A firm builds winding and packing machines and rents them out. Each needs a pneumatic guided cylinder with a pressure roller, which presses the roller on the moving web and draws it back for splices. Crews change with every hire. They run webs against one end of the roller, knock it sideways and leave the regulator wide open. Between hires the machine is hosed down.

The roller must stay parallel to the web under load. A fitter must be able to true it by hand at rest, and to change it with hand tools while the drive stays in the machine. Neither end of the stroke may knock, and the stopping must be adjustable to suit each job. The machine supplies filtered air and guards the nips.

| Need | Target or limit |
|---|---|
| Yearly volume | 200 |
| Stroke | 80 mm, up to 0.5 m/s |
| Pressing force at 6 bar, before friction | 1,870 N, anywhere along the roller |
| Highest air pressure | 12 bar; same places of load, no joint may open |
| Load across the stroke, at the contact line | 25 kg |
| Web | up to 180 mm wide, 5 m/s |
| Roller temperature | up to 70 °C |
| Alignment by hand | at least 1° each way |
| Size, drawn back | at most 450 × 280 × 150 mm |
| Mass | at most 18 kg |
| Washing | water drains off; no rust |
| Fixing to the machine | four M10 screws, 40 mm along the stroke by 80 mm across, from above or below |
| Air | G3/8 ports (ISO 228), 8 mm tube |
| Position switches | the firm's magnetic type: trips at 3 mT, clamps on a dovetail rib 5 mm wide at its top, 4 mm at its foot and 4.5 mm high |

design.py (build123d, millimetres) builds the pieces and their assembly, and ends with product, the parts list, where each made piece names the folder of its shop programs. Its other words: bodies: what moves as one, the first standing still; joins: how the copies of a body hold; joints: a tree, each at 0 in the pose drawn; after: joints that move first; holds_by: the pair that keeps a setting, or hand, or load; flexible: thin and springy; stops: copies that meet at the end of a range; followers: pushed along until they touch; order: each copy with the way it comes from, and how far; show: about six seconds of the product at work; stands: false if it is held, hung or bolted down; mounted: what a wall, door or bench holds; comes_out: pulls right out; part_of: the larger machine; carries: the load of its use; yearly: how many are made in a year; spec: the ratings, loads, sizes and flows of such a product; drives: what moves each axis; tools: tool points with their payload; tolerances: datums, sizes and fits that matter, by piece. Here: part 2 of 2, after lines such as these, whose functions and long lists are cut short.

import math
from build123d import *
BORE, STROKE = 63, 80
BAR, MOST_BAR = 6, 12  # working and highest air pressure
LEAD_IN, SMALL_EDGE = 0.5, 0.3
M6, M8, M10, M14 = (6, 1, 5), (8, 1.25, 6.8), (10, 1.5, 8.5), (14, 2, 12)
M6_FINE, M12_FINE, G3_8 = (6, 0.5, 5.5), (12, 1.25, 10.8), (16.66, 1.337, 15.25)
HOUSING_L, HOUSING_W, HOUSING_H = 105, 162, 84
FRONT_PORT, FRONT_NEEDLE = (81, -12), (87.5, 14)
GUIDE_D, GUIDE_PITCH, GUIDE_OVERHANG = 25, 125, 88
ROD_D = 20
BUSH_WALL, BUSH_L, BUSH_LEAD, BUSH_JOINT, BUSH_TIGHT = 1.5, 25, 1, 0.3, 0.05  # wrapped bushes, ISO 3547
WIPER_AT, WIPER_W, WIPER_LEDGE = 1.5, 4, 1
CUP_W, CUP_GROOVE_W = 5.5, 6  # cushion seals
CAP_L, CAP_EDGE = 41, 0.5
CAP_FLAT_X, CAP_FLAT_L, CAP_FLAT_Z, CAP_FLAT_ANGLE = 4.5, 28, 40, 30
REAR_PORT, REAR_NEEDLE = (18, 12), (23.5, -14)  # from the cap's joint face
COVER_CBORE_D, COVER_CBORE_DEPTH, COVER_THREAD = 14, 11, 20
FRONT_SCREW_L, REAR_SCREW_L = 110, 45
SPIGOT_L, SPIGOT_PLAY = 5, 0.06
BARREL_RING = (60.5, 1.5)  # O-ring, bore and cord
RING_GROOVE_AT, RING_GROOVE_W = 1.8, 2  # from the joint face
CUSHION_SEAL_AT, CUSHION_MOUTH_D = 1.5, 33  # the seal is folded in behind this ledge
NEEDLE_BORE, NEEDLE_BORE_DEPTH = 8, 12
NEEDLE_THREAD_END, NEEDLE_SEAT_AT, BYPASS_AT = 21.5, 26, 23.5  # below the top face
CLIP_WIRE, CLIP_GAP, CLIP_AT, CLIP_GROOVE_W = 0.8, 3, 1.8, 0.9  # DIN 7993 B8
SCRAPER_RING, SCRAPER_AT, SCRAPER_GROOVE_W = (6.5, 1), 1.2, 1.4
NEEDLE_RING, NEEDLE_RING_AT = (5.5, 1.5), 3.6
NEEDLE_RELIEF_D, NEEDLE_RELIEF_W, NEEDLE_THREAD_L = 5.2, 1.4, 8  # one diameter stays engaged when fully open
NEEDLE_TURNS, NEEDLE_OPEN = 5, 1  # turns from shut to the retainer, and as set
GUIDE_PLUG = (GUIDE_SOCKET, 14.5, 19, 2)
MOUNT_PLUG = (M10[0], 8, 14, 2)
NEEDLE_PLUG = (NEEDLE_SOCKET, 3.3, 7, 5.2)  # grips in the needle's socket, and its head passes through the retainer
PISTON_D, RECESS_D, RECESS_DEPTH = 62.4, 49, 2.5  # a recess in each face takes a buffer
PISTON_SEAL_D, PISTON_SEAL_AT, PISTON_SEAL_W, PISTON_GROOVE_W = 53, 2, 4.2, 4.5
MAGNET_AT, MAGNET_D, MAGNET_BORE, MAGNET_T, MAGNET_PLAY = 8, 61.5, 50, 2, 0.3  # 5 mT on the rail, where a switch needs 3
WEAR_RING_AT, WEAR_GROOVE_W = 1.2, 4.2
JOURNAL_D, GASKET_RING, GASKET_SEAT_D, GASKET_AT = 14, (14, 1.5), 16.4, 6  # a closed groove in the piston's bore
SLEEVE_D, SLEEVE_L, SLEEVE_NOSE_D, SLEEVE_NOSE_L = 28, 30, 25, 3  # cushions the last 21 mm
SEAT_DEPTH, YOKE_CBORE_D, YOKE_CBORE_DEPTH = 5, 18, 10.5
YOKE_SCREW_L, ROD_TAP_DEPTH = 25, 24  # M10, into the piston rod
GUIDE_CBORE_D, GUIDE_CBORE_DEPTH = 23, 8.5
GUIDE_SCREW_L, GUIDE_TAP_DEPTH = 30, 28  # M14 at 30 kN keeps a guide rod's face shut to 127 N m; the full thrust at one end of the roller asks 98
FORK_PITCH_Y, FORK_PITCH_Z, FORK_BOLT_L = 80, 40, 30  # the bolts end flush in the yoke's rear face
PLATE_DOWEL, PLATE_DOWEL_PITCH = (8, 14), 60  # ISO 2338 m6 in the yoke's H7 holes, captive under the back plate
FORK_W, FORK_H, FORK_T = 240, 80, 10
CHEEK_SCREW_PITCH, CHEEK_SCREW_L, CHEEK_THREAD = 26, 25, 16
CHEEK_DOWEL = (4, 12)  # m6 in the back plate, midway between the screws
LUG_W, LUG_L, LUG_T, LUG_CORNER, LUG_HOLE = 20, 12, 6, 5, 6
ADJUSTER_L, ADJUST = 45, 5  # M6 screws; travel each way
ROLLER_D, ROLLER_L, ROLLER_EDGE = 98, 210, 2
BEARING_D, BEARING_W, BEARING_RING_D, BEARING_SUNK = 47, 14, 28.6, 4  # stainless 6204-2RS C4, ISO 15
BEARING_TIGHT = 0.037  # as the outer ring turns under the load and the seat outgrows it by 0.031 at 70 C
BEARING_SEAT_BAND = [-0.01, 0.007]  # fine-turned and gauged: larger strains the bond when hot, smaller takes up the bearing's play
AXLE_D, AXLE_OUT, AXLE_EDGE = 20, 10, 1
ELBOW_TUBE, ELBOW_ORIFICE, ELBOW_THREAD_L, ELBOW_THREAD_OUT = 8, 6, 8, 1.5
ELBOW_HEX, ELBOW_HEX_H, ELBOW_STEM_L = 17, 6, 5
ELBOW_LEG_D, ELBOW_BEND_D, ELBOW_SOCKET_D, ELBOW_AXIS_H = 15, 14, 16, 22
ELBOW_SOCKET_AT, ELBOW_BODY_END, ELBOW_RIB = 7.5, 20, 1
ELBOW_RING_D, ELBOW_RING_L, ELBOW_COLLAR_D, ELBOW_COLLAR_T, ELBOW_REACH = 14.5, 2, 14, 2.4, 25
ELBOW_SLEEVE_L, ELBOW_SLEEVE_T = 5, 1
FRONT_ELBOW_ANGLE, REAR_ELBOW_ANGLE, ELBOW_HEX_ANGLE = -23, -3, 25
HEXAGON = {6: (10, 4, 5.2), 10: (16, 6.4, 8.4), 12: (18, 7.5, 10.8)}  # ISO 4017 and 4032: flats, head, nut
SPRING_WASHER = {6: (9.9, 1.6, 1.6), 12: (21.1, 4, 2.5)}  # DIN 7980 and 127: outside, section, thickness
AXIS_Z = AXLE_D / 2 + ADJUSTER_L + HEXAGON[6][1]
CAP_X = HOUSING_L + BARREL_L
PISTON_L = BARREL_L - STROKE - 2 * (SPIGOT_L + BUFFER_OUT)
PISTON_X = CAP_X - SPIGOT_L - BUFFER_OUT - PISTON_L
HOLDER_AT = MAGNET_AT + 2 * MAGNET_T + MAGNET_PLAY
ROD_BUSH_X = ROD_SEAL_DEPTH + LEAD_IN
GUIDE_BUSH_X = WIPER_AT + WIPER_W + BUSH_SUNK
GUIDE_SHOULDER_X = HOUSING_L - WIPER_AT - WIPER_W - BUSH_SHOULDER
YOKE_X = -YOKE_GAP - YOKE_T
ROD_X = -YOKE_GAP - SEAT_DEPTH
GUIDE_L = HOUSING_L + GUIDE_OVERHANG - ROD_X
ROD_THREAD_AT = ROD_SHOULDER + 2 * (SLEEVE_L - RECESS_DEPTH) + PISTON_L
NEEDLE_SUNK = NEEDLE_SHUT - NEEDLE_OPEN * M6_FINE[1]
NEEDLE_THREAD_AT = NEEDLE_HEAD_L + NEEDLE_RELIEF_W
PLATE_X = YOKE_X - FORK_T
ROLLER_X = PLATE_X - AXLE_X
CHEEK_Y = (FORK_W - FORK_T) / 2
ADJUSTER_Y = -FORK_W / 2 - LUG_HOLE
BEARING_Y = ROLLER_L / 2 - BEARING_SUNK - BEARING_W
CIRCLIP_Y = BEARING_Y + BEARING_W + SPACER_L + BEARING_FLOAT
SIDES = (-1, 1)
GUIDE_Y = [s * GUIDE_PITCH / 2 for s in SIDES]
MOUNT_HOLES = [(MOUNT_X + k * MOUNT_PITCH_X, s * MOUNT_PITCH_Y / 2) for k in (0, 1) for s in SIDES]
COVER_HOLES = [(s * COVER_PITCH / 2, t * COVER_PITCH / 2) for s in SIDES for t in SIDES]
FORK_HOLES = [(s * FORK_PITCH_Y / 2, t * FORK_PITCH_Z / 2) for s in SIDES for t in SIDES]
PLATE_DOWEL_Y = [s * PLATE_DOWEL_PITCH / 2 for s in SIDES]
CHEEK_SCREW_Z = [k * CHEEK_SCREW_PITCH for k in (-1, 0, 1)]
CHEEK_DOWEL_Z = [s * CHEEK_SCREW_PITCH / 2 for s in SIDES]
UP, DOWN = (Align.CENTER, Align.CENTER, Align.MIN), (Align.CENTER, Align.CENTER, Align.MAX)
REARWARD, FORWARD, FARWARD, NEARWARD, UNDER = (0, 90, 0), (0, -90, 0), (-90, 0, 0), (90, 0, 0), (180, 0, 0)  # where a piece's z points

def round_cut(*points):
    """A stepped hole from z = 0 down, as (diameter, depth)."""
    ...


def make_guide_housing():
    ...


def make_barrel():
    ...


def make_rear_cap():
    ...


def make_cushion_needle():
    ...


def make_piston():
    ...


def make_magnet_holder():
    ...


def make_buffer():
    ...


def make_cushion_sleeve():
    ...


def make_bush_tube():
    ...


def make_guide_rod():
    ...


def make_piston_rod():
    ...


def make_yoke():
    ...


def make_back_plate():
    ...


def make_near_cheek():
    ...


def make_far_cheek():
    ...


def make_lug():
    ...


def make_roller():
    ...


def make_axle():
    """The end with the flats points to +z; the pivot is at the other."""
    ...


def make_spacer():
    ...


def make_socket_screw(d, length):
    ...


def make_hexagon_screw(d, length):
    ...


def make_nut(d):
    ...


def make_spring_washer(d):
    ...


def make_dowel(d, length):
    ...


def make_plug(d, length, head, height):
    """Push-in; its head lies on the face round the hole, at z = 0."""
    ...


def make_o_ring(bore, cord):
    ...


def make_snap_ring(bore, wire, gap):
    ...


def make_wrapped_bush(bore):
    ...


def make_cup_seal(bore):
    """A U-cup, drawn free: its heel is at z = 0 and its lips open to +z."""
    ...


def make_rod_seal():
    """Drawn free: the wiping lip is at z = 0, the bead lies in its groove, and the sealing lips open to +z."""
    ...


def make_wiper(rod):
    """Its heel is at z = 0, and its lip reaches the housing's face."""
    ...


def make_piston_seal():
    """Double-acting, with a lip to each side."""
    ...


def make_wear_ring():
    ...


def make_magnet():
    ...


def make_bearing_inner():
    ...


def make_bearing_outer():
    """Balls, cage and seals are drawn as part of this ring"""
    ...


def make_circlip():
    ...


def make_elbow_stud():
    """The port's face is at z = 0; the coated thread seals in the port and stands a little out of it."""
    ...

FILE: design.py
def make_elbow_body():
    foot, bend = ELBOW_THREAD_OUT + ELBOW_HEX_H, ELBOW_BEND_D / 2
    with BuildPart() as body:
        with Locations((0, 0, foot)):
            Cylinder(ELBOW_LEG_D / 2, ELBOW_AXIS_H - bend - foot, align=UP)
        chamfer(body.edges().group_by(Axis.Z)[-1], (ELBOW_LEG_D - ELBOW_BEND_D) / 3)
        with Locations((0, 0, foot)):
            Cylinder(bend, ELBOW_AXIS_H - foot, align=UP)
        with Locations(Location((0, 0, ELBOW_AXIS_H), REARWARD)):
            Sphere(bend)
            Cylinder(bend, ELBOW_SOCKET_AT, align=UP)
        with Locations(Location((ELBOW_SOCKET_AT, 0, ELBOW_AXIS_H), REARWARD)):
            Cylinder(ELBOW_SOCKET_D / 2, ELBOW_BODY_END - ELBOW_SOCKET_AT, align=UP)
        chamfer(body.faces().sort_by(Axis.X)[-1].edges(), LEAD_IN)
        with BuildSketch(Plane.XZ) as rib:  # the moulding's rib over the bend
            with Locations((-ELBOW_LEG_D / 2 + LEAD_IN / 2, foot)):
                Rectangle(ELBOW_LEG_D / 2 + ELBOW_SOCKET_AT, ELBOW_AXIS_H + ELBOW_LEG_D / 2 - foot, align=(Align.MIN, Align.MIN))
            fillet(rib.vertices().group_by(Axis.X)[0].sort_by(Axis.Y)[-1], bend)
            with Locations((0, foot)):
                Rectangle(2 * ELBOW_REACH, ELBOW_AXIS_H - foot, align=(Align.MIN, Align.MIN), mode=Mode.SUBTRACT)
        extrude(amount=ELBOW_RIB / 2, both=True)
        with Locations((0, 0, foot)):
            Cylinder(ELBOW_ORIFICE / 2 + ELBOW_SLEEVE_T, ELBOW_STEM_L, align=UP, mode=Mode.SUBTRACT)
            Cylinder(ELBOW_ORIFICE / 2, ELBOW_AXIS_H - foot, align=UP, mode=Mode.SUBTRACT)
        with Locations(Location((ELBOW_BODY_END, 0, ELBOW_AXIS_H), REARWARD)):
            add(round_cut((ELBOW_TUBE + 4 * ELBOW_SLEEVE_T, 0), (ELBOW_TUBE + 4 * ELBOW_SLEEVE_T, ELBOW_SLEEVE_L), (ELBOW_TUBE, ELBOW_SLEEVE_L), (ELBOW_TUBE, ELBOW_BODY_END - bend),
                          (ELBOW_ORIFICE - LEAD_IN, ELBOW_BODY_END - bend), (ELBOW_ORIFICE - LEAD_IN, ELBOW_BODY_END)), mode=Mode.SUBTRACT)
    return body.part


def make_elbow_ring():
    """The steel cartridge that holds the gripping teeth."""
    with BuildPart() as ring:
        with Locations(Location((ELBOW_BODY_END, 0, ELBOW_AXIS_H), REARWARD)):
            Cylinder(ELBOW_RING_D / 2, ELBOW_RING_L, align=UP)
            Cylinder(ELBOW_TUBE / 2 + 2 * ELBOW_SLEEVE_T, ELBOW_SLEEVE_L - ELBOW_RING_L, align=DOWN)
            Hole(ELBOW_TUBE / 2 + ELBOW_SLEEVE_T)
        chamfer(ring.faces().sort_by(Axis.X)[-1].outer_wire().edges(), LEAD_IN)
    return ring.part


def make_elbow_collar():
    """Its barb snaps behind the cartridge."""
    sleeve, barb_at = ELBOW_TUBE / 2 + ELBOW_SLEEVE_T, ELBOW_BODY_END - ELBOW_SLEEVE_L + ELBOW_RING_L
    with BuildPart() as collar:
        with Locations(Location((barb_at, 0, ELBOW_AXIS_H), REARWARD)):
            Cone(sleeve - ELBOW_SLEEVE_T / 2, sleeve + ELBOW_SLEEVE_T / 2, ELBOW_SLEEVE_T, align=DOWN)
        with Locations(Location((ELBOW_REACH, 0, ELBOW_AXIS_H), REARWARD)):
            Cylinder(ELBOW_COLLAR_D / 2, ELBOW_COLLAR_T, align=DOWN)
            Cylinder(sleeve, ELBOW_REACH - barb_at, align=DOWN)
            Hole(ELBOW_TUBE / 2)
        chamfer(collar.faces().sort_by(Axis.X)[-1].edges(), LEAD_IN)
    return collar.part


def at(x, y=0, z=0, way=REARWARD):
    """A place measured from the cylinder's axis."""
    return Location((x, y, AXIS_Z + z), way)


LEVEL = (0, 0, 0)
PORTS = [(*FRONT_PORT, HOUSING_H / 2), (CAP_X + REAR_PORT[0], REAR_PORT[1], CAP_FLAT_Z)]
NEEDLES = [(*FRONT_NEEDLE, HOUSING_H / 2), (CAP_X + REAR_NEEDLE[0], REAR_NEEDLE[1], CAP_FLAT_Z)]
ELBOWS = [at(*place, (0, 0, angle)) for place, angle in zip(PORTS, (FRONT_ELBOW_ANGLE, REAR_ELBOW_ANGLE))]

if __name__ == "__main__":
    guide_rod, guide_bush, bush_tube, guide_wiper = make_guide_rod(), make_wrapped_bush(GUIDE_D), make_bush_tube(), make_wiper(GUIDE_D)
    sleeve, magnet, needle, retainer = make_cushion_sleeve(), make_magnet(), make_cushion_needle(), make_snap_ring(NEEDLE_BORE, CLIP_WIRE, CLIP_GAP)
    cushion_seal, barrel_ring, buffer = make_cup_seal(SLEEVE_D), make_o_ring(*BARREL_RING), make_buffer()
    needle_ring, scraper = make_o_ring(*NEEDLE_RING), make_o_ring(*SCRAPER_RING)
    guide_plug, needle_plug, mount_plug = make_plug(*GUIDE_PLUG), make_plug(*NEEDLE_PLUG), make_plug(*MOUNT_PLUG)
    front_screw, rear_screw = make_socket_screw(8, FRONT_SCREW_L), make_socket_screw(8, REAR_SCREW_L)
    guide_screw, cheek_screw, cheek_washer = make_socket_screw(14, GUIDE_SCREW_L), make_socket_screw(6, CHEEK_SCREW_L), make_spring_washer(6)
    fork_bolt, adjuster, lock_nut = make_hexagon_screw(10, FORK_BOLT_L), make_hexagon_screw(6, ADJUSTER_L), make_nut(6)
    plate_dowel, cheek_dowel, lug = make_dowel(*PLATE_DOWEL), make_dowel(*CHEEK_DOWEL), make_lug()
    inner_ring, outer_ring, spacer, circlip = make_bearing_inner(), make_bearing_outer(), make_spacer(), make_circlip()
    stud, elbow, elbow_ring, collar = make_elbow_stud(), make_elbow_body(), make_elbow_ring(), make_elbow_collar()
    wiper_floor, ring_middle = WIPER_AT + WIPER_W, RING_GROOVE_AT + RING_GROOVE_W / 2
    recesses = [at(PISTON_X + RECESS_DEPTH, way=FORWARD), at(PISTON_X + PISTON_L - RECESS_DEPTH)]
    roller_ends = [at(ROLLER_X, way=NEARWARD), at(ROLLER_X, way=FARWARD)]
    adjusters = [at(ROLLER_X, ADJUSTER_Y, way=LEVEL), at(ROLLER_X, ADJUSTER_Y, way=(0, 180, 0))]
    cheek_screws = [at(YOKE_X, s * CHEEK_Y, z) for s in SIDES for z in CHEEK_SCREW_Z]
    needles = [at(*place, LEVEL) * Pos(0, 0, -NEEDLE_SUNK) for place in NEEDLES]

    assembly = Compound(children=[
        at(0, way=LEVEL) * make_guide_housing(),  # Guide housing-1
        at(HOUSING_L, way=LEVEL) * make_barrel(),  # Barrel-1
        at(CAP_X, way=LEVEL) * make_rear_cap(),  # Rear cap-1
        *[at(COVER_CBORE_DEPTH, y, z, FORWARD) * front_screw for y, z in COVER_HOLES],  # Front cover screw
        *[at(CAP_X + CAP_L - COVER_CBORE_DEPTH, y, z) * rear_screw for y, z in COVER_HOLES],  # Rear cover screw
        *[at(x) * barrel_ring for x in (HOUSING_L + ring_middle, CAP_X - ring_middle)],  # Barrel O-ring
        at(HOUSING_L + SPIGOT_L - CUSHION_SEAL_AT - CUP_GROOVE_W) * cushion_seal,  # Cushion seal-1
        at(CAP_X - SPIGOT_L + CUSHION_SEAL_AT + CUP_GROOVE_W, way=FORWARD) * cushion_seal,  # Cushion seal-2
        *[at(x, y) * guide_bush for x in (GUIDE_BUSH_X, GUIDE_SHOULDER_X - BUSH_L) for y in GUIDE_Y],  # Guide bush
        *[at(GUIDE_BUSH_X + BUSH_L, y) * bush_tube for y in GUIDE_Y],  # Bush tube
        *[at(x, y, 0, way) * guide_wiper for x, way in ((wiper_floor, FORWARD), (HOUSING_L - wiper_floor, REARWARD)) for y in GUIDE_Y],  # Guide wiper
        at(ROD_BUSH_X) * make_wrapped_bush(ROD_D),  # Rod bush-1
        at(0) * make_rod_seal(),  # Rod seal-1
        *[place * needle for place in needles],  # Cushion needle
        *[place * Pos(0, 0, -NEEDLE_RING_AT - RING_GROOVE_W / 2) * needle_ring for place in needles],  # Needle seal
        *[place * Pos(0, 0, -SCRAPER_AT - SCRAPER_GROOVE_W / 2) * scraper for place in needles],  # Needle scraper
        *[at(*place, LEVEL) * Pos(0, 0, -CLIP_AT) * retainer for place in NEEDLES],  # Needle retainer
        *[place * needle_plug for place in needles],  # Needle plug
        *[at(x, y, HOUSING_H / 2, LEVEL) * mount_plug for x, y in MOUNT_HOLES],  # Mount plug
        *[at(ROD_X + GUIDE_L, y) * guide_plug for y in GUIDE_Y],  # Guide plug
        *[at(*place, (0, 0, ELBOW_HEX_ANGLE)) * stud for place in PORTS],  # Elbow stud
        *[place * elbow for place in ELBOWS],  # Elbow body
        *[place * elbow_ring for place in ELBOWS],  # Elbow cartridge
        *[place * collar for place in ELBOWS],  # Elbow release ring
        at(ROD_X) * make_piston_rod(),  # Piston rod-1
        *[place * sleeve for place in recesses],  # Cushion sleeve
        *[place * buffer for place in recesses],  # Buffer
        at(PISTON_X) * make_piston(),  # Piston-1
        at(PISTON_X + GASKET_AT + RING_GROOVE_W / 2) * make_o_ring(*GASKET_RING),  # Piston gasket-1
        at(PISTON_X + PISTON_SEAL_AT + (PISTON_GROOVE_W - PISTON_SEAL_W) / 2) * make_piston_seal(),  # Piston seal-1
        *[at(PISTON_X + MAGNET_AT + k * MAGNET_T) * magnet for k in (0, 1)],  # Magnet
        at(PISTON_X + HOLDER_AT) * make_magnet_holder(),  # Magnet holder-1
        at(PISTON_X + HOLDER_AT + WEAR_RING_AT) * make_wear_ring(),  # Wear ring-1
        at(ROD_X + ROD_THREAD_AT) * make_spring_washer(12),  # Piston washer-1
        at(ROD_X + ROD_THREAD_AT + SPRING_WASHER[12][2]) * make_nut(12),  # Piston nut-1
        *[at(ROD_X, y) * guide_rod for y in GUIDE_Y],  # Guide rod
        at(YOKE_X, way=LEVEL) * make_yoke(),  # Yoke-1
        at(YOKE_X + YOKE_CBORE_DEPTH, way=FORWARD) * make_socket_screw(10, YOKE_SCREW_L),  # Yoke screw-1
        *[at(YOKE_X + GUIDE_CBORE_DEPTH, y, 0, FORWARD) * guide_screw for y in GUIDE_Y],  # Guide rod screw
        *[at(YOKE_X - PLATE_DOWEL[1] / 2, y) * plate_dowel for y in PLATE_DOWEL_Y],  # Plate dowel
        at(PLATE_X, way=LEVEL) * make_back_plate(),  # Back plate-1
        *[at(PLATE_X, y, z, FORWARD) * Rot(0, 0, 30) * fork_bolt for y, z in FORK_HOLES],  # Fork bolt
        *[at(PLATE_X - CHEEK_DOWEL[1] / 2, s * CHEEK_Y, z) * cheek_dowel for s in SIDES for z in CHEEK_DOWEL_Z],  # Cheek dowel
        at(PLATE_X, -CHEEK_Y, way=LEVEL) * make_near_cheek(),  # Near cheek-1
        at(PLATE_X, CHEEK_Y, way=LEVEL) * make_far_cheek(),  # Far cheek-1
        *[place * cheek_washer for place in cheek_screws],  # Cheek washer
        *[place * Pos(0, 0, SPRING_WASHER[6][2]) * cheek_screw for place in cheek_screws],  # Cheek screw
        *[place * Pos(0, 0, FORK_H / 2) * lug for place in adjusters],  # Lug
        *[place * Location((0, 0, FORK_H / 2), (0, 0, 30)) * lock_nut for place in adjusters],  # Lock nut
        *[place * Pos(0, 0, AXLE_D / 2 + ADJUSTER_L) * adjuster for place in adjusters],  # Adjuster screw
        roller_ends[0] * make_axle(),  # Axle-1
        roller_ends[0] * make_roller(),  # Roller-1
        *[place * Pos(0, 0, BEARING_Y) * inner_ring for place in roller_ends],  # Bearing inner ring
        *[place * Pos(0, 0, BEARING_Y) * outer_ring for place in roller_ends],  # Bearing outer ring
        *[place * Pos(0, 0, BEARING_Y + BEARING_W) * spacer for place in roller_ends],  # Spacer
        *[place * Pos(0, 0, CIRCLIP_Y) * circlip for place in roller_ends],  # Circlip
    ])


def copies(name, count):
    return [f"{name}-{k + 1}" for k in range(count)]


def thread(size, male, start, end):
    return {"male": male, "d": size[0], "pitch": size[1], "from": start, "to": end}


def needle_thread(x, y, top):
    return [thread(M6_FINE, False, [x, y, top - NEEDLE_BORE_DEPTH], [x, y, top - NEEDLE_THREAD_END])]


def put(names, way, travel):
    return {"put": [names] if isinstance(names, str) else names, "from": way, "travel": travel}


def point(x, y=0, z=0):
    return [x, y, AXIS_Z + z]


FRONT, REAR, NEAR, FAR, ABOVE, BELOW = [-1, 0, 0], [1, 0, 0], [0, -1, 0], [0, 1, 0], [0, 0, 1], [0, 0, -1]
PUSH = round(BAR / 10 * math.pi / 4 * BORE**2)
MOST_PUSH = PUSH * MOST_BAR // BAR
PAYLOAD = 25
TILT = round(math.degrees(ADJUST / (CHEEK_Y - ADJUSTER_Y)), 2)
ADJUSTERS = ("upper", "lower")
ADJUST_TURN = 360 * ADJUST / M6[1]
UNSCREWED = 360 * ((FORK_H - AXLE_D) / 2 + ADJUST) / M6[1]  # until the tip is clear of the lug
LOCK_TURN = round(360 * (AXLE_D / 2 + ADJUSTER_L - FORK_H / 2 - HEXAGON[6][2]) / M6[1])
ANODISED, ELBOW = "#b4b5b8 anodised aluminium", "push-in elbow R3/8, 8 mm tube, swivelling, 14 bar"
SEAL = {"material": "TPU", "finish": "dark grey rubber"}
LINED = {"material": "mild steel strip with sintered bronze and PTFE lining", "finish": "tin-plated steel"}
NITRILE = {"material": "rubber NBR", "finish": "black rubber"}

product = {
    "name": "Guided air cylinder with pressure roller",
    "yearly": 200,
    "part_of": "winding or packaging machine",
    "stands": False,
    "mounted": ["Guide housing-1"],
    "pieces": {
        "Guide housing": {"folder": "guide_housing", "material": "aluminium 6063-T6", "finish": ANODISED, "threads": needle_thread(*FRONT_NEEDLE, HOUSING_H / 2)},
        "Barrel": {"folder": "barrel", "material": "aluminium 6063-T6", "finish": ANODISED},
        "Rear cap": {"folder": "rear_cap", "material": "aluminium 6063-T6", "finish": ANODISED, "threads": needle_thread(*REAR_NEEDLE, CAP_FLAT_Z)},
        "Yoke": {"folder": "yoke", "material": "aluminium 6061-T6", "finish": ANODISED},
        "Guide rod": {"folder": "guide_rod", "material": "stainless steel 304", "finish": "polished stainless steel"},
        "Piston rod": {"folder": "piston_rod", "material": "stainless steel 304", "finish": "polished stainless steel"},
        "Piston": {"folder": "piston", "material": "aluminium 6061-T6", "finish": "aluminium"},
        "Magnet holder": {"folder": "magnet_holder", "material": "aluminium 6061-T6", "finish": "aluminium"},
        "Buffer": {"folder": "buffer", "material": "TPU", "finish": "#d9c27a rubber"},
        "Bush tube": {"folder": "bush_tube", "material": "aluminium 6061-T6", "finish": "aluminium"},
        "Cushion sleeve": {"folder": "cushion_sleeve", "material": "free-cutting steel 11SMnPb30", "finish": "zinc steel"},
        "Cushion needle": {"folder": "cushion_needle", "material": "stainless steel 303", "finish": "stainless steel",
                           "threads": [thread(M6_FINE, True, [0, 0, -NEEDLE_THREAD_AT], [0, 0, -NEEDLE_THREAD_AT - NEEDLE_THREAD_L])]},
        "Back plate": {"folder": "back_plate", "material": "stainless steel 304", "finish": "stainless steel"},
        "Near cheek": {"folder": "near_cheek", "material": "stainless steel 304", "finish": "stainless steel"},
        "Far cheek": {"folder": "far_cheek", "material": "stainless steel 304", "finish": "stainless steel"},
        "Lug": {"folder": "lug", "material": "stainless steel 304", "finish": "stainless steel", "threads": [thread(M6, False, [0, 0, 0], [0, 0, -LUG_T])]},
        "Roller": {"folder": "roller", "material": "aluminium 6061-T6", "finish": "#999ca1 aluminium"},
        "Axle": {"folder": "axle", "material": "stainless steel 431", "finish": "stainless steel"},
        "Spacer": {"folder": "spacer", "material": "stainless steel 303", "finish": "stainless steel"},
        "Guide bush": {"bought": "wrapped composite bush 25 x 28 x 25", **LINED, "grams": 23},
        "Rod bush": {"bought": "wrapped composite bush 20 x 23 x 25", **LINED, "grams": 19},
        "Guide wiper": {"bought": "snap-in rod wiper 25 x 33 x 4, polyurethane", **SEAL, "grams": 1.6},
        "Rod seal": {"bought": "pneumatic rod seal with wiper 20 x 30 x 10.7, polyurethane u-cup, self-retaining, 16 bar", **SEAL, "grams": 4},
        "Cushion seal": {"bought": "pneumatic cushion seal 28 x 36 x 5.5, polyurethane u-cup, one-way", **SEAL, "grams": 2},
        "Piston seal": {"bought": "pneumatic piston seal 63 x 53 x 4.2, polyurethane, double-acting lips, 16 bar", **SEAL, "grams": 4},
        "Wear ring": {"bought": "split piston guide ring 63 x 59 x 4, acetal", "material": "acetal (POM)", "finish": "white plastic", "grams": 2, "flexible": True},
        "Magnet": {"bought": "resin-bonded ring magnet 61.5 x 50 x 2 for a 63 mm piston, 0.6 T, magnetised along", "material": "bonded neodymium", "finish": "dark grey plastic", "grams": 12},
        "Barrel O-ring": {"bought": "ORING 60.5x1.5", **NITRILE},
        "Piston gasket": {"bought": "ORING 14x1.5", **NITRILE},
        "Needle seal": {"bought": "ORING 5.5x1.5", **NITRILE},
        "Needle scraper": {"bought": "ORING 6.5x1", **NITRILE},
        "Needle retainer": {"bought": "round wire snap ring DIN 7993 B8, in a bore 8, wire 0.8", "material": "stainless spring steel 301", "finish": "stainless steel", "grams": 0.09, "flexible": True},
        "Elbow stud": {"bought": ELBOW, "material": "brass", "finish": "nickel", "grams": 22, "threads": [thread(G3_8, True, [0, 0, 0], [0, 0, -ELBOW_THREAD_L])]},
        "Elbow body": {"bought": ELBOW, "material": "pbt", "finish": "black plastic", "grams": 6},
        "Elbow cartridge": {"bought": ELBOW, "material": "stainless steel 304", "finish": "stainless steel", "grams": 2},
        "Elbow release ring": {"bought": ELBOW, "material": "pom", "finish": "#1b8fd6 plastic", "grams": 0.5},
        "Front cover screw": {"bought": "ISO4762 M8x110", "finish": "stainless steel"},
        "Rear cover screw": {"bought": "ISO4762 M8x45", "finish": "stainless steel"},
        "Yoke screw": {"bought": "ISO4762 M10x25", "finish": "stainless steel"},
        "Guide rod screw": {"bought": "low head socket screw DIN 7984 M14 x 30, A2-70", "material": "stainless steel 304", "finish": "stainless steel", "grams": 50,
                            "threads": [thread(M14, True, [0, 0, -2 * M14[1]], [0, 0, -GUIDE_SCREW_L])]},
        "Piston washer": {"bought": "spring lock washer M12, DIN 127 B, 12.2 x 21.1 x 2.5", "material": "zinc steel", "finish": "zinc steel", "grams": 4},
        "Piston nut": {"bought": "ISO4032 M12x1.25", "finish": "stainless steel"},
        "Plate dowel": {"bought": "ISO2338 8x14", "finish": "stainless steel"},
        "Cheek dowel": {"bought": "ISO2338 4x12", "finish": "stainless steel"},
        "Fork bolt": {"bought": "ISO4017 M10x30", "finish": "stainless steel"},
        "Cheek screw": {"bought": "ISO4762 M6x25", "finish": "stainless steel"},
        "Cheek washer": {"bought": "spring lock washer M6, DIN 7980, square section, 6.1 x 9.9 x 1.6", "material": "stainless spring steel 301", "finish": "stainless steel", "grams": 0.5},
        "Adjuster screw": {"bought": "ISO4017 M6x45", "finish": "stainless steel"},
        "Lock nut": {"bought": "ISO4032 M6", "finish": "stainless steel"},
        "Guide plug": {"bought": "push-in plug, polyurethane, stem 14 x 14.5, head 19 x 2", **SEAL, "grams": 3.4},
        "Needle plug": {"bought": "push-in plug, polyurethane, stem 3 x 3.3, head 7 x 5.2", **SEAL, "grams": 0.3},
        "Mount plug": {"bought": "push-in plug for an M10 thread, polyurethane, stem 10 x 8, head 14 x 2", **SEAL, "grams": 1.1},
        "Bearing inner ring": {"bought": "BEARING 6204", "finish": "stainless steel"},
        "Bearing outer ring": {"bought": "BEARING 6204", "finish": "stainless steel"},
        "Circlip": {"bought": "shaft circlip DIN 471 20 x 1.2, groove 19 x 1.3", "material": "stainless spring steel 301", "finish": "stainless steel", "grams": 1.3, "flexible": True},
    },
    "bodies": {
        "frame": ["Guide housing-1"],
        "slide": ["Piston rod-1", "Piston-1", "Piston gasket-1", "Piston seal-1", "Magnet holder-1", "Wear ring-1", "Piston washer-1", "Piston nut-1", "Yoke-1", "Yoke screw-1", "Back plate-1",
                  "Near cheek-1", "Far cheek-1", *copies("Cushion sleeve", 2), *copies("Buffer", 2), *copies("Magnet", 2), *copies("Guide rod", 2), *copies("Guide rod screw", 2), *copies("Guide plug", 2), *copies("Plate dowel", 2),
                  *copies("Fork bolt", 4), *copies("Cheek dowel", 4), *copies("Cheek washer", 6), *copies("Cheek screw", 6), *copies("Lug", 2)],
        "axle": ["Axle-1", *copies("Bearing inner ring", 2), *copies("Spacer", 2), *copies("Circlip", 2)],
        "roller": ["Roller-1", *copies("Bearing outer ring", 2)],
        "upper adjuster": ["Adjuster screw-1"],
        "lower adjuster": ["Adjuster screw-2"],
        "upper lock nut": ["Lock nut-1"],
        "lower lock nut": ["Lock nut-2"],
        "front elbow": ["Elbow body-1", "Elbow cartridge-1", "Elbow release ring-1"],
        "rear elbow": ["Elbow body-2", "Elbow cartridge-2", "Elbow release ring-2"],
        "front needle": ["Cushion needle-1", "Needle seal-1", "Needle scraper-1", "Needle plug-1"],
        "rear needle": ["Cushion needle-2", "Needle seal-2", "Needle scraper-2", "Needle plug-2"],
    },
    "joins": [
        *[[bush, "Guide housing-1", "press"] for bush in (*copies("Guide bush", 4), "Rod bush-1")],
        *[[ring, "Roller-1", how] for ring in copies("Bearing outer ring", 2) for how in ("press", "glue")],  # anaerobic retaining compound with activator, good to 150 C
        *[[f"Elbow cartridge-{k}", f"Elbow body-{k}", "press"] for k in (1, 2)],
        *[[lug, "Near cheek-1", "weld"] for lug in copies("Lug", 2)],  # MAG all round, the flush side dressed, then pickled
        *[[f"Guide plug-{k}", f"Guide rod-{k}", "press"] for k in (1, 2)],
        *[[f"Needle plug-{k}", f"Cushion needle-{k}", "press"] for k in (1, 2)],
        *[[plug, "Guide housing-1", "press"] for plug in copies("Mount plug", 4)],
    ],
    "joints": [
        {"name": "stroke", "type": "slide", "on": "frame", "moves": "slide", "at": point(0), "axis": FRONT, "range": [0, STROKE]},
        {"name": "alignment", "type": "hinge", "on": "slide", "moves": "axle", "at": point(ROLLER_X, CHEEK_Y), "axis": FRONT, "range": [-TILT, TILT]},
        {"name": "roller", "type": "hinge", "on": "axle", "moves": "roller", "at": point(ROLLER_X), "axis": FAR},
        *[{"name": f"{side} adjuster", "type": "screw", "on": "slide", "moves": f"{side} adjuster", "at": point(ROLLER_X, ADJUSTER_Y), "axis": way, "pitch": M6[1],
           "range": [-ADJUST_TURN, UNSCREWED], "comes_out": True, "after": {f"{side} lock nut": LOCK_TURN, f"{other} adjuster": ADJUST_TURN + 90}, "holds_by": [nut, lug]}
          for side, other, way, nut, lug in zip(ADJUSTERS, ADJUSTERS[::-1], (ABOVE, BELOW), copies("Lock nut", 2), copies("Lug", 2))],
        *[{"name": f"{side} lock nut", "type": "screw", "on": f"{side} adjuster", "moves": f"{side} lock nut", "at": point(ROLLER_X, ADJUSTER_Y), "axis": way, "pitch": M6[1], "range": [0, LOCK_TURN]}
          for side, way in zip(ADJUSTERS, (ABOVE, BELOW))],
        *[{"name": name, "type": "screw", "on": "frame", "moves": name, "at": point(*place), "axis": ABOVE, "pitch": M6_FINE[1], "range": [-360 * NEEDLE_OPEN, 360 * (NEEDLE_TURNS - NEEDLE_OPEN)],
           "holds_by": [seal, cover]}
          for name, place, seal, cover in zip(("front needle", "rear needle"), NEEDLES, copies("Needle seal", 2), ("Guide housing-1", "Rear cap-1"))],
        *[{"name": name, "type": "hinge", "on": "frame", "moves": name, "at": point(*place), "axis": ABOVE} for name, place in zip(("front elbow", "rear elbow"), PORTS)],
    ],
    "stops": [
        {"joint": "stroke", "at": 0, "between": ["Buffer-2", "Rear cap-1"]},
        {"joint": "stroke", "at": STROKE, "between": ["Buffer-1", "Guide housing-1"]},
        {"joint": "front needle", "at": -360 * NEEDLE_OPEN, "between": ["Cushion needle-1", "Guide housing-1"]},
        {"joint": "rear needle", "at": -360 * NEEDLE_OPEN, "between": ["Cushion needle-2", "Rear cap-1"]},
    ],
    "followers": [{"joint": "alignment", "between": ["Axle-1", "Adjuster screw-2"], "toward": -1}],
    # Supply: filtered air at 6 bar (1.5 to 12) from the host's regulator and 5/2 valve, by two 8 mm tubes into the elbows.
    # Exhaust throttles at that valve set the speed, and a soft-start valve fills the unit slowly after each venting, when it has no air cushion.
    # The rear elbow pushes the roller out and the front elbow draws it back. The unit has no electric part; the host's switches clamp on the rail.
    # The host guards the roller's nips and the gap behind the yoke, and vents the unit on a stop.
    # The piston rod's area makes the return stroke a tenth weaker, 1682 N; the rating is that of the working stroke
    "drives": [{"joint": "stroke", "by": ["Barrel-1", "Piston-1"], "rated": PUSH, "peak": MOST_PUSH, "speed": 500}],
    "tools": [{"on": "Roller-1", "at": point(ROLLER_X - ROLLER_D / 2), "payload_kg": PAYLOAD}],
    "carries": [{"on": ["Roller-1"], "newtons": PUSH, "way": REAR}],

    # Cover screws 12 N m; yoke screw and fork bolts 25 N m; piston nut 28 N m; guide rod screws 85 N m, against a key in the rod's socket: all with medium threadlocker.
    # Cheek screws 6 N m and adjusters 1 N m, both with anti-seize paste, as are the axle's pivot and flats; lock nuts 5 N m; needles 0.5 N m at most.
    # Bore, rods, sleeves, seals and wipers are greased for life as they go in, with a food-grade (NSF H1) cylinder grease; the air needs no oil.
    "order": [
        {"put": ["Guide housing-1"]},
        put(["Guide bush-3", "Guide bush-4"], FRONT, 105),
        put(copies("Bush tube", 2), FRONT, 80),
        put(["Guide bush-1", "Guide bush-2", "Rod bush-1"], FRONT, 45),
        put(["Rod seal-1", "Guide wiper-1", "Guide wiper-2"], FRONT, 15),
        put(["Guide wiper-3", "Guide wiper-4", "Cushion seal-1", "Barrel O-ring-1"], REAR, 15),
        *[{"group": f"needle {k}", "steps": [{"put": [f"Cushion needle-{k}"]}, put(f"Needle seal-{k}", BELOW, 25), put(f"Needle scraper-{k}", ABOVE, 5)]} for k in (1, 2)],
        put("@needle 1", ABOVE, 30),
        put("Needle retainer-1", ABOVE, 5),
        put("Barrel-1", REAR, 20),
        put(copies("Front cover screw", 4), FRONT, 125),
        {"group": "sealed piston", "steps": [{"put": ["Piston-1"]}, put("Piston gasket-1", FRONT, 12), put("Piston seal-1", FRONT, 10)]},
        {"group": "piston", "steps": [
            {"put": ["Piston rod-1"]},
            put("Cushion sleeve-1", REAR, 95),
            put("Buffer-1", REAR, 70),
            put("@sealed piston", REAR, 65),
            put("Magnet-1", REAR, 55),
            put("Magnet-2", REAR, 55),
            put("Magnet holder-1", REAR, 55),
            put("Buffer-2", REAR, 50),
            put("Cushion sleeve-2", REAR, 50),
            put("Piston washer-1", REAR, 20),
            put("Piston nut-1", REAR, 20),
            put("Wear ring-1", REAR, 55),
        ]},
        put("@piston", REAR, 240),
        {"group": "cap", "steps": [
            {"put": ["Rear cap-1"]},
            put(["Cushion seal-2", "Barrel O-ring-2"], FRONT, 10),
            put("@needle 2", ABOVE, 30),
            put("Needle retainer-2", ABOVE, 5),
        ]},
        put("@cap", REAR, 45),
        put(copies("Rear cover screw", 4), REAR, 60),
        put(copies("Guide rod", 2), FRONT, 215),
        put("Yoke-1", FRONT, 15),
        put(["Yoke screw-1", *copies("Guide rod screw", 2)], FRONT, 45),
        *[put([f"Elbow {part}-{k}" for part in ("stud", "body", "cartridge", "release ring")], ABOVE, 15) for k in (1, 2)],
        put(copies("Plate dowel", 2), FRONT, 10),
        put("Back plate-1", FRONT, 15),
        put(copies("Fork bolt", 4), FRONT, 35),
        put(copies("Cheek dowel", 4), FRONT, 10),
        *[{"group": f"screw {k}", "steps": [{"put": [f"Cheek screw-{k}"]}, put(f"Cheek washer-{k}", FRONT, 30)]} for k in range(1, 7)],
        put("Far cheek-1", FAR, 15),
        *[put(f"@screw {k}", REAR, 30) for k in (4, 5, 6)],
        {"group": "roller", "steps": [
            {"put": ["Roller-1"]},
            put(["Bearing inner ring-2", "Bearing outer ring-2"], FAR, 25),
            put("Axle-1", NEAR, 230),
            put(["Bearing inner ring-1", "Bearing outer ring-1"], NEAR, 50),
            put("Spacer-1", NEAR, 35),
            put("Spacer-2", FAR, 25),
            put("Circlip-1", NEAR, 30),
            put("Circlip-2", FAR, 20),
        ]},
        put("@roller", NEAR, 245),
        {"group": "cheek", "steps": [{"put": ["Near cheek-1"]}, put(copies("Lug", 2), NEAR, 10)]},
        put("@cheek", NEAR, 25),
        *[put(f"@screw {k}", REAR, 30) for k in (1, 2, 3)],
        *[{"group": f"adjuster {k}", "steps": [{"put": [f"Adjuster screw-{k}"]}, put(f"Lock nut-{k}", way, 40)]} for k, way in ((1, BELOW), (2, ABOVE))],
        put("@adjuster 2", BELOW, 35),
        put("@adjuster 1", ABOVE, 35),
        put(copies("Guide plug", 2), REAR, 20),
        put([*copies("Needle plug", 2), *copies("Mount plug", 4)], ABOVE, 15),
    ],
    "show": [
        {"move": {"stroke": STROKE}, "seconds": 1},
        {"move": {"roller": 1080}, "seconds": 2, "steady": True},
        {"move": {"stroke": 0}, "seconds": 1},
        {"move": {"lower lock nut": ADJUST_TURN, "lower adjuster": -ADJUST_TURN, "upper adjuster": ADJUST_TURN}, "seconds": 1.2},
        {"move": {"lower lock nut": 0, "lower adjuster": 0, "upper adjuster": 0}, "seconds": 1.2},
    ],
    # Both lands of each bearing seat, on either side of the band for the retaining compound
    "tolerances": {"Roller": {"features": [{"at": [(BEARING_D - BEARING_TIGHT) / 2, 0, s * (BEARING_Y + land)], "size": BEARING_SEAT_BAND}
                                           for s in SIDES for land in (LEAD_IN, BEARING_W - LEAD_IN)]}},
    "spec": {
        "size": [410, 250, None],
        "grams": 15500,  # a rough estimate; the volumes drawn here give about 15,800
        "mates": [["Guide housing-1", "M10"], ["Guide housing-1", "G3/8"], ["Rear cap-1", "G3/8"]],
        "flows": [{"of": "air", "bar": MOST_BAR, "in": list((elbow * Pos(ELBOW_BODY_END, 0, ELBOW_AXIS_H)).position), "out": point(x, 0, BORE / 3), "open": {"stroke": STROKE / 2}, "bore": ELBOW_ORIFICE - 1}
                  for elbow, x in zip(ELBOWS, (HOUSING_L + 2 * SPIGOT_L, CAP_X - 2 * SPIGOT_L))],
        "loads": [{"in": "Barrel-1", "bar": MOST_BAR},
                  *[{"on": "Roller-1", "newtons": force, "way": way, "at": point(ROLLER_X - ROLLER_D / 2)} for force, way in ((MOST_PUSH, REAR), (round(9.81 * PAYLOAD), BELOW))]],
    },
}
